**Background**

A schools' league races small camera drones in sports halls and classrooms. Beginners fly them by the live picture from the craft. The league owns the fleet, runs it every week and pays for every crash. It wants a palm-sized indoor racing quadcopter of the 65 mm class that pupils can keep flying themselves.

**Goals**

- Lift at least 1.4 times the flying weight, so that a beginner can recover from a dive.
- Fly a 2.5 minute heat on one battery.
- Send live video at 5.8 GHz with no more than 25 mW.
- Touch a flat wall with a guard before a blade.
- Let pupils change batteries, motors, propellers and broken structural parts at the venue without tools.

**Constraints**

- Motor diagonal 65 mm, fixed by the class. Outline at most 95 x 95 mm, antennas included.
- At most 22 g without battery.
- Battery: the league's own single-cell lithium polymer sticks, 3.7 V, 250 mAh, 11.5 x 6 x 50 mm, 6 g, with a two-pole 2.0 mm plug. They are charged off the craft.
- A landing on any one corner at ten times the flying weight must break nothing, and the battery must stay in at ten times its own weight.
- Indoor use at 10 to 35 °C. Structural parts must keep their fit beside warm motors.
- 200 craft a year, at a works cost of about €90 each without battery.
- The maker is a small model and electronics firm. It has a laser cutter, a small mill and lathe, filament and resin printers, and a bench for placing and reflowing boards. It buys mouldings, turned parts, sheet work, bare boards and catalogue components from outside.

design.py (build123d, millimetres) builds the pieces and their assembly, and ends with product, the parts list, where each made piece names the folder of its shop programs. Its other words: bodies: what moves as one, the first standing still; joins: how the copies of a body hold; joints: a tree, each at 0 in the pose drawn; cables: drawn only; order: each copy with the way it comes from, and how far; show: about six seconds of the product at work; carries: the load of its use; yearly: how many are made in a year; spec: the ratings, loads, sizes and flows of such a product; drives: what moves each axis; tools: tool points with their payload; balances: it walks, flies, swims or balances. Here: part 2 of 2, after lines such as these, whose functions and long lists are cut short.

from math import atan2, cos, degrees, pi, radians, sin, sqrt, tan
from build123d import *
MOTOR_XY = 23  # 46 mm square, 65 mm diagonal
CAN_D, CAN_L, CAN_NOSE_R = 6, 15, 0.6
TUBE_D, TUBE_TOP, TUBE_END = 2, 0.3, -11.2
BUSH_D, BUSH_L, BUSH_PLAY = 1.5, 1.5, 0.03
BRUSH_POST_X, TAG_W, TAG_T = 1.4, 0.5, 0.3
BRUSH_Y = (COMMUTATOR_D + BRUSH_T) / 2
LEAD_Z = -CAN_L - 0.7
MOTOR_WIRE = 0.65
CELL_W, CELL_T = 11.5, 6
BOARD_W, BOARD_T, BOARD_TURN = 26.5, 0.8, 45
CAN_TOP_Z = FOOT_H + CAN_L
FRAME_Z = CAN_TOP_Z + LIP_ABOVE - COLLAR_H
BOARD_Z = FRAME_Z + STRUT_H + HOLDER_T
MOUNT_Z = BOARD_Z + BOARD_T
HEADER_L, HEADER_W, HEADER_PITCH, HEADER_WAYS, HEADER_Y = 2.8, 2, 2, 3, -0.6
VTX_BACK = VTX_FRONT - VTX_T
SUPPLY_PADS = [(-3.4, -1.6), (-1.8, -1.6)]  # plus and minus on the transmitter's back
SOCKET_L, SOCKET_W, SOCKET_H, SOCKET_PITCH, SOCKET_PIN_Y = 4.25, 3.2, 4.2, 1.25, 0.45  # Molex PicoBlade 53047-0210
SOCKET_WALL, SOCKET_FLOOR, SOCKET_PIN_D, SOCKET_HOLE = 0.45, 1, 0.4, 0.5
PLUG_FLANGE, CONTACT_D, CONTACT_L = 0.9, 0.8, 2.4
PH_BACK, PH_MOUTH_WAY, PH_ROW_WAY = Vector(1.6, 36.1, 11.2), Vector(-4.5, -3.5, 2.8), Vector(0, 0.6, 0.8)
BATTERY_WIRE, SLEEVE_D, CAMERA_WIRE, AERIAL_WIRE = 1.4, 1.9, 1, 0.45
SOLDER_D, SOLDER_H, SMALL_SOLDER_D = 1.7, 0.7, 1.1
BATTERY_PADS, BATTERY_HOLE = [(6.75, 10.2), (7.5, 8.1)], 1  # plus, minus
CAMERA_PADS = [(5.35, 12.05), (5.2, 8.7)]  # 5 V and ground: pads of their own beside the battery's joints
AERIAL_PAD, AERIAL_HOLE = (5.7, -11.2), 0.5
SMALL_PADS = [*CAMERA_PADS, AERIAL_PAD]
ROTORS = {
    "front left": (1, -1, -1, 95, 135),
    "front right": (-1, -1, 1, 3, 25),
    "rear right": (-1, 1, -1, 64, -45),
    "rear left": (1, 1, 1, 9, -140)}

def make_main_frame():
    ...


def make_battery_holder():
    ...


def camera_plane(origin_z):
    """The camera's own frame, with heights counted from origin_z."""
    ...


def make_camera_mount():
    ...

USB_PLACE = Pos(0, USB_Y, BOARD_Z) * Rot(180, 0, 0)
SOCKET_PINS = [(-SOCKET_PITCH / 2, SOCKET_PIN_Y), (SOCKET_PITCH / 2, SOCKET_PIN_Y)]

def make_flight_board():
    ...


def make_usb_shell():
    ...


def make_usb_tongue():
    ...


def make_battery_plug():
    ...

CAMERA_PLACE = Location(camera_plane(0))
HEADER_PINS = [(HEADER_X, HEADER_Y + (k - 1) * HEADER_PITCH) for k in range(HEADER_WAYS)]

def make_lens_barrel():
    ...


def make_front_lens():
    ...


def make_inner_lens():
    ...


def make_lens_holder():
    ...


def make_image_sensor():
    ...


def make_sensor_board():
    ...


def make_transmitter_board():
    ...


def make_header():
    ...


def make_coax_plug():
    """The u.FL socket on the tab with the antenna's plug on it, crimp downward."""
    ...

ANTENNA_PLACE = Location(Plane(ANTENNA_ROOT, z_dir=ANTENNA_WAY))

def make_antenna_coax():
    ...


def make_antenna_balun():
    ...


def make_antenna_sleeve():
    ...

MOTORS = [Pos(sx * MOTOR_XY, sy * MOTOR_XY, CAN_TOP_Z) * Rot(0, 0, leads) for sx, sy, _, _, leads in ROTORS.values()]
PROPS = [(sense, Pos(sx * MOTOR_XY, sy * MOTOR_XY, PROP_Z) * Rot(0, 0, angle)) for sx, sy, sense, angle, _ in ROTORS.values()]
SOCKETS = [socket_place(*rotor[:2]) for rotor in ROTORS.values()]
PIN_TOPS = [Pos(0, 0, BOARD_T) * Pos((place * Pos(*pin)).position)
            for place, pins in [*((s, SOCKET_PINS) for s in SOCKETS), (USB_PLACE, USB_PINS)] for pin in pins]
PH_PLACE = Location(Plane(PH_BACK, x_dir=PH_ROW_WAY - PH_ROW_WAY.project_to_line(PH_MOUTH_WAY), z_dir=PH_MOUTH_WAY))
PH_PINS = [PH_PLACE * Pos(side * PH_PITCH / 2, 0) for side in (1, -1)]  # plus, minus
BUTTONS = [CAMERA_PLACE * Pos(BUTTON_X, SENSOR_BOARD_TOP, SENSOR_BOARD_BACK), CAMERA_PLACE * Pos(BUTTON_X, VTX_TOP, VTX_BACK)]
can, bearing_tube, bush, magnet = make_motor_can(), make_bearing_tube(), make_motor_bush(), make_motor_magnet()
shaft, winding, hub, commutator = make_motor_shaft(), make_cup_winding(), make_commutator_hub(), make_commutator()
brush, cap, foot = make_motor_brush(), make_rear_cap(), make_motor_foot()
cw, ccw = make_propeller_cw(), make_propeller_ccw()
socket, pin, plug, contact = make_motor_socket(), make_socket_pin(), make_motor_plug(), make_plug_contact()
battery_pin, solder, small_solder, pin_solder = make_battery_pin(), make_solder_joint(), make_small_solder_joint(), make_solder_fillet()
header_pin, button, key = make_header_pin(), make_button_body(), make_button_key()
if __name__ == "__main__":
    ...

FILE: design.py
    assembly = Compound(children=[
        Pos(0, 0, FRAME_Z) * make_main_frame(),  # Main frame-1
        Pos(0, 0, BOARD_Z) * make_battery_holder(),  # Battery holder-1
        Pos(0, 0, BOARD_Z) * Rot(0, 0, BOARD_TURN) * make_flight_board(),  # Flight board-1
        Pos(0, 0, MOUNT_Z) * make_camera_mount(),  # Camera mount-1
        *[m * can for m in MOTORS],  # Motor can
        *[m * bearing_tube for m in MOTORS],  # Bearing tube
        *[m * Pos(0, 0, z) * bush for m in MOTORS for z in (TUBE_TOP, TUBE_END + BUSH_L)],  # Motor bush
        *[m * magnet for m in MOTORS],  # Motor magnet
        *[m * cap for m in MOTORS],  # Rear cap
        *[m * Rot(0, 0, turn) * brush for m in MOTORS for turn in (0, 180)],  # Motor brush
        *[m * foot for m in MOTORS],  # Motor foot
        *[m * shaft for m in MOTORS],  # Motor shaft
        *[m * hub for m in MOTORS],  # Commutator hub
        *[m * winding for m in MOTORS],  # Cup winding
        *[m * commutator for m in MOTORS],  # Commutator
        *[place * cw for sense, place in PROPS if sense < 0],  # Propeller CW
        *[place * ccw for sense, place in PROPS if sense > 0],  # Propeller CCW
        *[s * socket for s in SOCKETS],  # Motor socket
        *[s * Pos(*at) * pin for s in SOCKETS for at in SOCKET_PINS],  # Socket pin
        *[s * plug for s in SOCKETS],  # Motor plug
        *[s * Pos(*at) * contact for s in SOCKETS for at in SOCKET_PINS],  # Plug contact
        USB_PLACE * make_usb_shell(),  # USB shell-1
        USB_PLACE * make_usb_tongue(),  # USB tongue-1
        PH_PLACE * make_battery_plug(),  # Battery plug-1
        *[place * battery_pin for place in PH_PINS],  # Battery pin
        *[Pos(*pad, MOUNT_Z) * solder for pad in BATTERY_PADS],  # Solder joint
        *[Pos(*pad, MOUNT_Z) * small_solder for pad in SMALL_PADS],  # Small solder joint
        *[place * pin_solder for place in PIN_TOPS],  # Solder fillet
        CAMERA_PLACE * make_sensor_board(),  # Sensor board-1
        CAMERA_PLACE * make_image_sensor(),  # Image sensor-1
        CAMERA_PLACE * make_lens_holder(),  # Lens holder-1
        CAMERA_PLACE * make_lens_barrel(),  # Lens barrel-1
        CAMERA_PLACE * make_inner_lens(),  # Inner lens-1
        CAMERA_PLACE * make_front_lens(),  # Front lens-1
        CAMERA_PLACE * make_header(),  # Header-1
        *[CAMERA_PLACE * Pos(*at) * header_pin for at in HEADER_PINS],  # Header pin
        CAMERA_PLACE * make_transmitter_board(),  # Transmitter board-1
        *[place * button for place in BUTTONS],  # Button body
        *[place * key for place in BUTTONS],  # Button key
        CAMERA_PLACE * make_coax_plug(),  # Coax plug-1
        make_antenna_coax(),  # Antenna coax-1
        ANTENNA_PLACE * make_antenna_balun(),  # Antenna balun-1
        ANTENNA_PLACE * make_antenna_sleeve(),  # Antenna sleeve-1
    ])


# ---------------------------------------------------------------- wiring

TWIST_PITCH, TWIST_STEP = 6, 1
MOTOR_ROUTES = {  # the middle of each twisted pair between foot and plug, with its spare loop
    "front left": [(16, -16.3, 3.6), (12.6, -12.2, 6), (9.9, -8, 6.6), (10.8, -3.8, 5), (14.6, -2.4, 4.8), (17.4, -5, 5.4), (15.6, -8, 6.4), (12.4, -6.4, 6.9)],
    "front right": [(-16, -18.6, 4.6), (-13.2, -14.6, 8), (-13.2, -9.8, 9.6), (-16.4, -4.8, 9.6), (-17, -0.6, 8), (-14.4, 2.2, 5.8), (-11.4, 0.6, 5.4)],
    "rear right": [(-17.6, 16, 2.6), (-16.2, 11.5, 3.6), (-15.8, 7, 4.4), (-18, 4, 5), (-21, 5.8, 5.6), (-19.4, 9, 6.4), (-14.6, 8.6, 6.2), (-12, 6, 6.6)],
    "rear left": [(15.8, 17.2, 2.6), (11.2, 14.4, 4.8), (11.2, 9.4, 7), (14.8, 4.6, 8.6), (16, 0.2, 8), (13.6, -1.6, 6.8), (11.4, 0, 6.4)]}
BATTERY_ROUTES = [[(7.7, 11.8, 12.2), (9.6, 16, 10), (11.2, 22, 9), (12.6, 28, 8.6), (12.6, 33.4, 9), (10.4, 37.6, 9.6), (6.4, 39.2, 10.4)],
                  [(8.8, 10, 11.6), (10.6, 14.6, 8.6), (12.4, 21, 7.4), (13.4, 27, 6.6), (13, 32.4, 6.4), (10.6, 36.2, 6.9), (6.6, 37.8, 8.2)]]
SLEEVE_FROM = -4
CAMERA_ROUTES = [[(6.1, 15, 19), (5.4, 18.8, 19.3), (3.4, 21.9, 18.6), (0, 23.1, 19.2), (-2.7, 21.4, 21.9), (-3.2, 17.6, 23.4), (-3.3, 12, 23.7), (-3.5, 7, 23.9)],
                 [(4.9, 13.3, 19.6), (5.2, 17, 20.6), (5, 21.1, 19.9), (2.2, 23.9, 18.6), (-1.7, 24, 20), (-3.5, 20.7, 23.5), (-2.5, 16, 24.6), (-3, 10.9, 24.9), (-2.1, 6.3, 24.1)]]
AERIAL_ROUTE = [(5.8, -9, 18.6), (5.9, -5, 18.6), (6.3, -1, 18.5), (7.2, 4.4, 18.5), (8.1, 8.5, 18.6), (9.2, 12.3, 17.8), (9.1, 16.4, 16.9)]  # its tip dips under the blades


def cable(d, finish, points, first=None, last=None):
    """A lead through the points; it leaves along first and arrives along last."""
    points = [Vector(p) for p in points]
    ways = [(points[min(k + 1, len(points) - 1)] - p).normalized() + (p - points[max(k - 1, 0)]).normalized() if 0 < k < len(points) - 1
            else Vector((first if k == 0 else last) or (points[1] - p if k == 0 else p - points[-2])) for k, p in enumerate(points)]
    listed = lambda v: [round(c, 2) for c in v]
    return {"d": d, "finish": finish, "through": [["airframe", listed(p), listed(w.normalized())] for p, w in zip(points, ways)]}


def twisted_pair(name, motor, socket):
    """Both leads of one motor, from its brush tags to the contacts in its plug.

    Plus is red on the +x tag of a clockwise motor, and white on the -x tag of an anticlockwise one; the keyed plugs are all alike.
    """
    plus_tag = -ROTORS[name][2]
    at = lambda place, *point: (place * Pos(*point)).position
    out, plug_end = CAN_D / 2 + 0.2, SOCKET_H + PLUG_FLANGE + 0.3
    start, end = at(motor, out, 0, LEAD_Z), at(socket, 0, SOCKET_PIN_Y, plug_end)
    middle = Spline(start, *MOTOR_ROUTES[name], end, tangents=(start - at(motor, 0, 0, LEAD_Z), (0, 0, 1)))
    count = round(middle.length / TWIST_STEP)
    across, frames = at(motor, out, plus_tag, LEAD_Z) - start, []
    for k in range(count + 1):
        along = middle % (k / count)
        across = (across - along * across.dot(along)).normalized()
        frames.append((middle @ (k / count), across, along.cross(across)))
    row = at(socket, 1, SOCKET_PIN_Y, plug_end) - end
    twist = atan2(row.dot(frames[-1][2]), row.dot(frames[-1][1])) + 2 * pi * round(middle.length / TWIST_PITCH - 1)
    colours = ("red", "blue") if plus_tag > 0 else ("white", "black")
    for side, colour in zip((1, -1), colours):
        points = [at(motor, plus_tag * side * BRUSH_POST_X + TAG_T / 2, plus_tag * side * BRUSH_Y, LEAD_Z)]
        for k, (centre, u, v) in enumerate(frames):
            spread = MOTOR_WIRE / 2 + max(0, 1 - k / 4) ** 2 * (BRUSH_Y - MOTOR_WIRE / 2) + max(0, 1 - (count - k) / 4) ** 2 * (SOCKET_PITCH - MOTOR_WIRE) / 2
            turn = twist * min(max((k - 2) / (count - 5), 0), 1)
            points.append(centre + (u * cos(turn) + v * sin(turn)) * spread * side)
        points.append(at(socket, side * SOCKET_PITCH / 2, SOCKET_PIN_Y, SOCKET_FLOOR + CONTACT_L))
        yield cable(MOTOR_WIRE, colour + " plastic", points)


def wiring():
    leads = [lead for name, motor, socket in zip(ROTORS, MOTORS, SOCKETS) for lead in twisted_pair(name, motor, socket)]
    for colour, pad, route, pin in zip(("red", "black"), BATTERY_PADS, BATTERY_ROUTES, PH_PINS):
        points = [(*pad, BOARD_Z), *route, (pin * Pos(0, 0, -1.5)).position]
        wire = cable(BATTERY_WIRE, colour + " plastic", points, (0, 0, -1), PH_MOUTH_WAY)
        leads += [wire, {"d": SLEEVE_D, "finish": "black rubber", "through": wire["through"][SLEEVE_FROM:]}]
    for colour, pad, route, end in zip(("red", "black"), CAMERA_PADS, CAMERA_ROUTES, SUPPLY_PADS):
        points = [(*pad, MOUNT_Z + CAMERA_WIRE / 2), *route, (CAMERA_PLACE * Pos(*end, VTX_BACK)).position]
        leads.append(cable(CAMERA_WIRE, colour + " plastic", points, last=camera_plane(0).z_dir))
    leads.append(cable(AERIAL_WIRE, "red paint", [(*AERIAL_PAD, MOUNT_Z + SOLDER_H), *AERIAL_ROUTE], (0, 0.9, 0.4)))
    return leads


# ---------------------------------------------------------------- product

MOTOR = ("brushed coreless whoop motor 0615 with potted leads, 3.7 V, 3 W, 50000 rpm, "
         "set of 2 clockwise (red plus, blue minus) and 2 anticlockwise (white plus, black minus)")
CAMERA = "FPV camera with 5.8 GHz 25 mW transmitter and sleeve dipole, VM275T, 3.3 to 5.5 V 1.1 W"
SOCKET = "Molex PicoBlade 53047-0210 socket, 2 poles, 1.25 pitch, tails cropped after soldering"
PLUG = "Molex PicoBlade 51021-0200 plug, 2 poles, 1.25 pitch"
USB = "USB micro-B socket, upright, Wuerth 614105150721"
BATTERY_PLUG = "JST PH 2.0 battery plug, 2 poles, solid pins"
SOLDER = "solder Sn96.5Ag3Cu0.5"


def bought(unit, material, finish, grams, **more):
    return {"bought": unit, "material": material, "finish": finish, "grams": grams, **more}


def copies(piece, first, count=1):
    return [f"{piece}-{first * count + k + 1}" for k in range(count)]


def stator(k):
    return [c for piece, count in (("Motor can", 1), ("Bearing tube", 1), ("Motor bush", 2), ("Motor magnet", 1), ("Rear cap", 1),
                                   ("Motor brush", 2), ("Motor foot", 1)) for c in copies(piece, k, count)]


def armature(k):
    return [f"{piece}-{k + 1}" for piece in ("Motor shaft", "Commutator hub", "Cup winding", "Commutator")]


PROPELLERS = ["Propeller CW-1", "Propeller CCW-1", "Propeller CW-2", "Propeller CCW-2"]
CAMERA_COPIES = ["Lens barrel-1", "Front lens-1", "Inner lens-1", "Lens holder-1", "Image sensor-1", "Sensor board-1", "Header-1",
                 *copies("Header pin", 0, HEADER_WAYS), "Transmitter board-1", *copies("Button body", 0, 2), *copies("Button key", 0, 2),
                 "Coax plug-1", "Antenna coax-1", "Antenna balun-1", "Antenna sleeve-1"]
SOLDER_JOINTS = [*copies("Solder joint", 0, len(BATTERY_PADS)), *copies("Small solder joint", 0, len(SMALL_PADS))]
SOLDER_FILLETS = copies("Solder fillet", 0, len(PIN_TOPS))
UP, DOWN, EACH = [0, 0, 1], [0, 0, -1], range(len(ROTORS))


def spin(front_left, front_right, rear_right, rear_left, seconds):
    turns = (front_left, front_right, rear_right, rear_left)
    return {"move": {name: 360 * n * rotor[2] for (name, rotor), n in zip(ROTORS.items(), turns)}, "seconds": seconds, "steady": True}


product = {
    "name": "Indoor FPV racing micro quadcopter",
    "yearly": 200,
    "pieces": {  # the prints are PETG, because collars, loops and cheeks stay sprung beside warm motors
        "Main frame": {"folder": "main_frame", "material": "PETG", "finish": "white plastic"},
        "Battery holder": {"folder": "battery_holder", "material": "PETG", "finish": "white plastic"},
        "Camera mount": {"folder": "camera_mount", "material": "PETG", "finish": "white plastic"},
        "Flight board": {"folder": "flight_board", "material": "FR4", "finish": "#d98e1c plastic"},
        "Motor can": bought(MOTOR, "steel, nickel plated", "nickel", 0.6),
        "Bearing tube": bought(MOTOR, "brass", "brass", 0.12),
        "Motor bush": bought(MOTOR, "sintered bronze", "bronze", 0.01),
        "Motor magnet": bought(MOTOR, "neodymium magnet", "nickel", 0.65),
        "Rear cap": bought(MOTOR, "PBT", "white plastic", 0.03),
        "Motor brush": bought(MOTOR, "silver alloy", "silver", 0.005),
        "Motor foot": bought(MOTOR, "hot-melt potting", "#b9bcb6 plastic", 0.04),
        "Motor shaft": bought(MOTOR, "stainless steel, hardened", "steel", 0.07),
        "Commutator hub": bought(MOTOR, "PBT", "black plastic", 0.02),
        "Cup winding": bought(MOTOR, "enamelled copper", "copper", 0.25),
        "Commutator": bought(MOTOR, "silver-clad copper on PBT", "copper", 0.02),
        "Propeller CW": bought("propeller 31 mm, 3 blades, bore 0.8, clockwise", "polycarbonate", "#f2365f clear plastic", 0.23),
        "Propeller CCW": bought("propeller 31 mm, 3 blades, bore 0.8, anticlockwise", "polycarbonate", "#f2365f clear plastic", 0.23),
        "Motor socket": bought(SOCKET, "PA66", "#e8dcc6 plastic", 0.04),
        "Socket pin": bought(SOCKET, "brass, tinned", "tin", 0.005),
        "Motor plug": bought(PLUG, "PA66", "white plastic", 0.04),
        "Plug contact": bought(PLUG, "phosphor bronze, tinned", "tin", 0.005),
        "USB shell": bought(USB, "stainless steel", "steel", 0.2),
        "USB tongue": bought(USB, "LCP", "black plastic", 0.04),
        "Battery plug": bought(BATTERY_PLUG, "PA66", "white plastic", 0.09),
        "Battery pin": bought(BATTERY_PLUG, "brass, tinned", "tin", 0.015),
        "Solder joint": bought(SOLDER, "tin", "tin", 0.008),  # the bead on a hand-soldered wire
        "Small solder joint": bought(SOLDER, "tin", "tin", 0.003),
        "Solder fillet": bought(SOLDER, "tin", "tin", 0.0006),
        "Sensor board": bought(CAMERA, "FR4", "#1c1d1b plastic", 0.6),
        "Image sensor": bought(CAMERA, "silicon", "#3a3550 plastic", 0.03),
        "Lens holder": bought(CAMERA, "PC", "black plastic", 0.1),
        "Lens barrel": bought(CAMERA, "aluminium", "black paint", 0.7),
        "Inner lens": bought(CAMERA, "glass", "#40303c plastic", 0.1),
        "Front lens": bought(CAMERA, "glass", "#17121c clear", 0.1),
        "Header": bought(CAMERA, "PA6", "black plastic", 0.04),
        "Header pin": bought(CAMERA, "brass, tinned", "tin", 0.015),
        "Transmitter board": bought(CAMERA, "FR4", "#1c1d1b plastic", 0.7),
        "Button body": bought(CAMERA, "LCP", "#ece6d8 plastic", 0.04),
        "Button key": bought(CAMERA, "LCP", "#2a2d33 plastic", 0.005),
        "Coax plug": bought(CAMERA, "brass, gold plated", "gold", 0.06),
        "Antenna coax": bought(CAMERA, "coaxial cable 1.13", "black rubber", 0.15),
        "Antenna balun": bought(CAMERA, "brass", "brass", 0.18),
        "Antenna sleeve": bought(CAMERA, "polyolefin shrink tube", "#2e2f32 rubber", 0.13)},
    "bodies": {"airframe": ["Main frame-1"], **{name + " rotor": [*armature(k), PROPELLERS[k]] for k, name in enumerate(ROTORS)}},
    "joins": [
        ["Flight board-1", "Main frame-1", "snap"],
        ["Camera mount-1", "Main frame-1", "snap"],
        ["Lens barrel-1", "Camera mount-1", "snap"],
        ["USB shell-1", "Flight board-1", "solder"],
        *[[joint, "Flight board-1", "solder"] for joint in SOLDER_JOINTS + SOLDER_FILLETS],
        *[[pin, "Flight board-1", "solder"] for k in EACH for pin in copies("Socket pin", k, 2)],
        *[[f"Motor plug-{k + 1}", f"Motor socket-{k + 1}", "press"] for k in EACH],  # a keyed friction lock, pulled by hand
        *[[f"Motor can-{k + 1}", "Main frame-1", "press"] for k in EACH],  # an open C that grips the can; its lip takes thrust and landings
        *[[PROPELLERS[k], f"Motor shaft-{k + 1}", "press"] for k in EACH]],
    "joints": [{"name": name, "type": "hinge", "on": "airframe", "moves": name + " rotor",
                "at": [sx * MOTOR_XY, sy * MOTOR_XY, CAN_TOP_Z], "axis": UP} for name, (sx, sy, *_) in ROTORS.items()],
    # Direct drive. At 3.7 V a propeller loads its motor to 40,000 rpm, 0.4 mN m and 0.7 A, and lifts 10 g; the four hover the craft at 33,000 rpm.
    "drives": [{"joint": name, "by": [f"Motor can-{k + 1}", f"Motor shaft-{k + 1}"], "rated": 0.0004, "peak": 0.0007, "speed": 50000 * 6}
               for k, name in enumerate(ROTORS)],
    "tools": [{"on": "Battery holder-1", "at": [0, 0, FRAME_Z - CELL_T / 2], "payload_kg": 0.006}],
    "carries": [{"on": ["Battery holder-1"], "newtons": 0.6}],  # the cell in a landing at ten times its weight
    "balances": True,
    # Rails
    #   VBAT  3.7 V (4.2 full), 3.8 A at full throttle, 7 A for a moment: a 1S 250 mAh 30C stick cell, which the pilot charges off the craft,
    #         slides into the cradle from the rear and plugs into the PH 2.0 plug; red and black 1.4 mm lead to J1, then the 6.3 A fuse F1.
    #         There is no switch: pulling the plug is the hard stop.
    #   +5V   5.1 V, 0.4 A, held down to the cell's cut-off: step-up U5 from VBAT, or the USB socket J4 through D6 on the bench
    #   +3V3  3.3 V, 0.1 A: regulator U6 from +5V, for processor U1, receiver U2, gyro U3 and USB bridge U4
    # Loads and inputs
    #   front left motor   clockwise, 0.8 A running, 3.4 A stalled: Q1 (5.7 A) with D1, socket J5, red and blue twisted pair
    #   front right motor  anticlockwise, 0.8 A running, 3.4 A stalled: Q2 with D2, socket J6, white and black twisted pair
    #   rear right motor   clockwise, 0.8 A running, 3.4 A stalled: Q3 with D3, socket J7, red and blue twisted pair
    #   rear left motor    anticlockwise, 0.8 A running, 3.4 A stalled: Q4 with D4, socket J8, white and black twisted pair
    # camera             0.22 A on +5V: pads J2, red and black 1 mm pair
    #   receiver U2        SPI to U1, enamelled quarter-wave wire on J3; C19 resets it at power-on
    #   processor U1       72 MHz from its own 8 MHz resonator Y2. It runs the open Betaflight 4.0, built with this board's pin list and the
    #                      SPI Spektrum driver, which stops the motors on disarming or loss of the link; R1 to R4 hold them off while it resets
    #   gyro U3            I2C to U1; R8 and R9 give U1 the cell's voltage for its cut-off at 3 V. There are no brakes, encoders or fans.
    "cables": wiring(),
    "order": [
        {"put": ["Main frame-1"]},
        {"put": ["Battery holder-1"], "from": UP, "travel": 25},
        {"group": "board", "steps": [
            {"put": ["Flight board-1"]},
            {"put": ["USB shell-1", "USB tongue-1"], "from": DOWN, "travel": 5},
            *[{"put": [f"Motor socket-{k + 1}", *copies("Socket pin", k, 2)], "from": DOWN, "travel": 5} for k in EACH],
            {"put": SOLDER_FILLETS, "from": UP, "travel": 3},  # the tails are then cropped, so that the camera mount clears them
            {"put": ["Battery plug-1", *copies("Battery pin", 0, 2)], "from": [0, 1, 0], "travel": 10},
            {"put": SOLDER_JOINTS, "from": UP, "travel": 3}]},  # battery lead, aerial and the camera's lead, before any print is near the iron
        {"put": ["@board"], "from": UP, "travel": 20},
        {"put": ["Camera mount-1"], "from": UP, "travel": 10},  # its eyes are hooked over the heads one after the other
        {"put": CAMERA_COPIES, "from": list(camera_plane(0).y_dir), "travel": 20},
        *[{"put": stator(k) + armature(k), "from": DOWN, "travel": 15} for k in EACH],
        *[{"put": [f"Motor plug-{k + 1}", *copies("Plug contact", k, 2)], "from": DOWN, "travel": 8} for k in EACH],
        {"put": PROPELLERS, "from": UP, "travel": 10}],
    "show": [spin(1, 1, 1, 1, 1), spin(5, 5, 5, 5, 1.5), spin(7, 7, 9, 9, 1), spin(11, 9, 11, 13, 1), spin(13, 14, 13, 18, 1), spin(14, 15, 14, 19, 0.8)],
    "spec": {"grams": 19.5, "size": [83, None, None], "volts": 3.7},  # grams of the pieces drawn here, without the board's chips and the leads
}
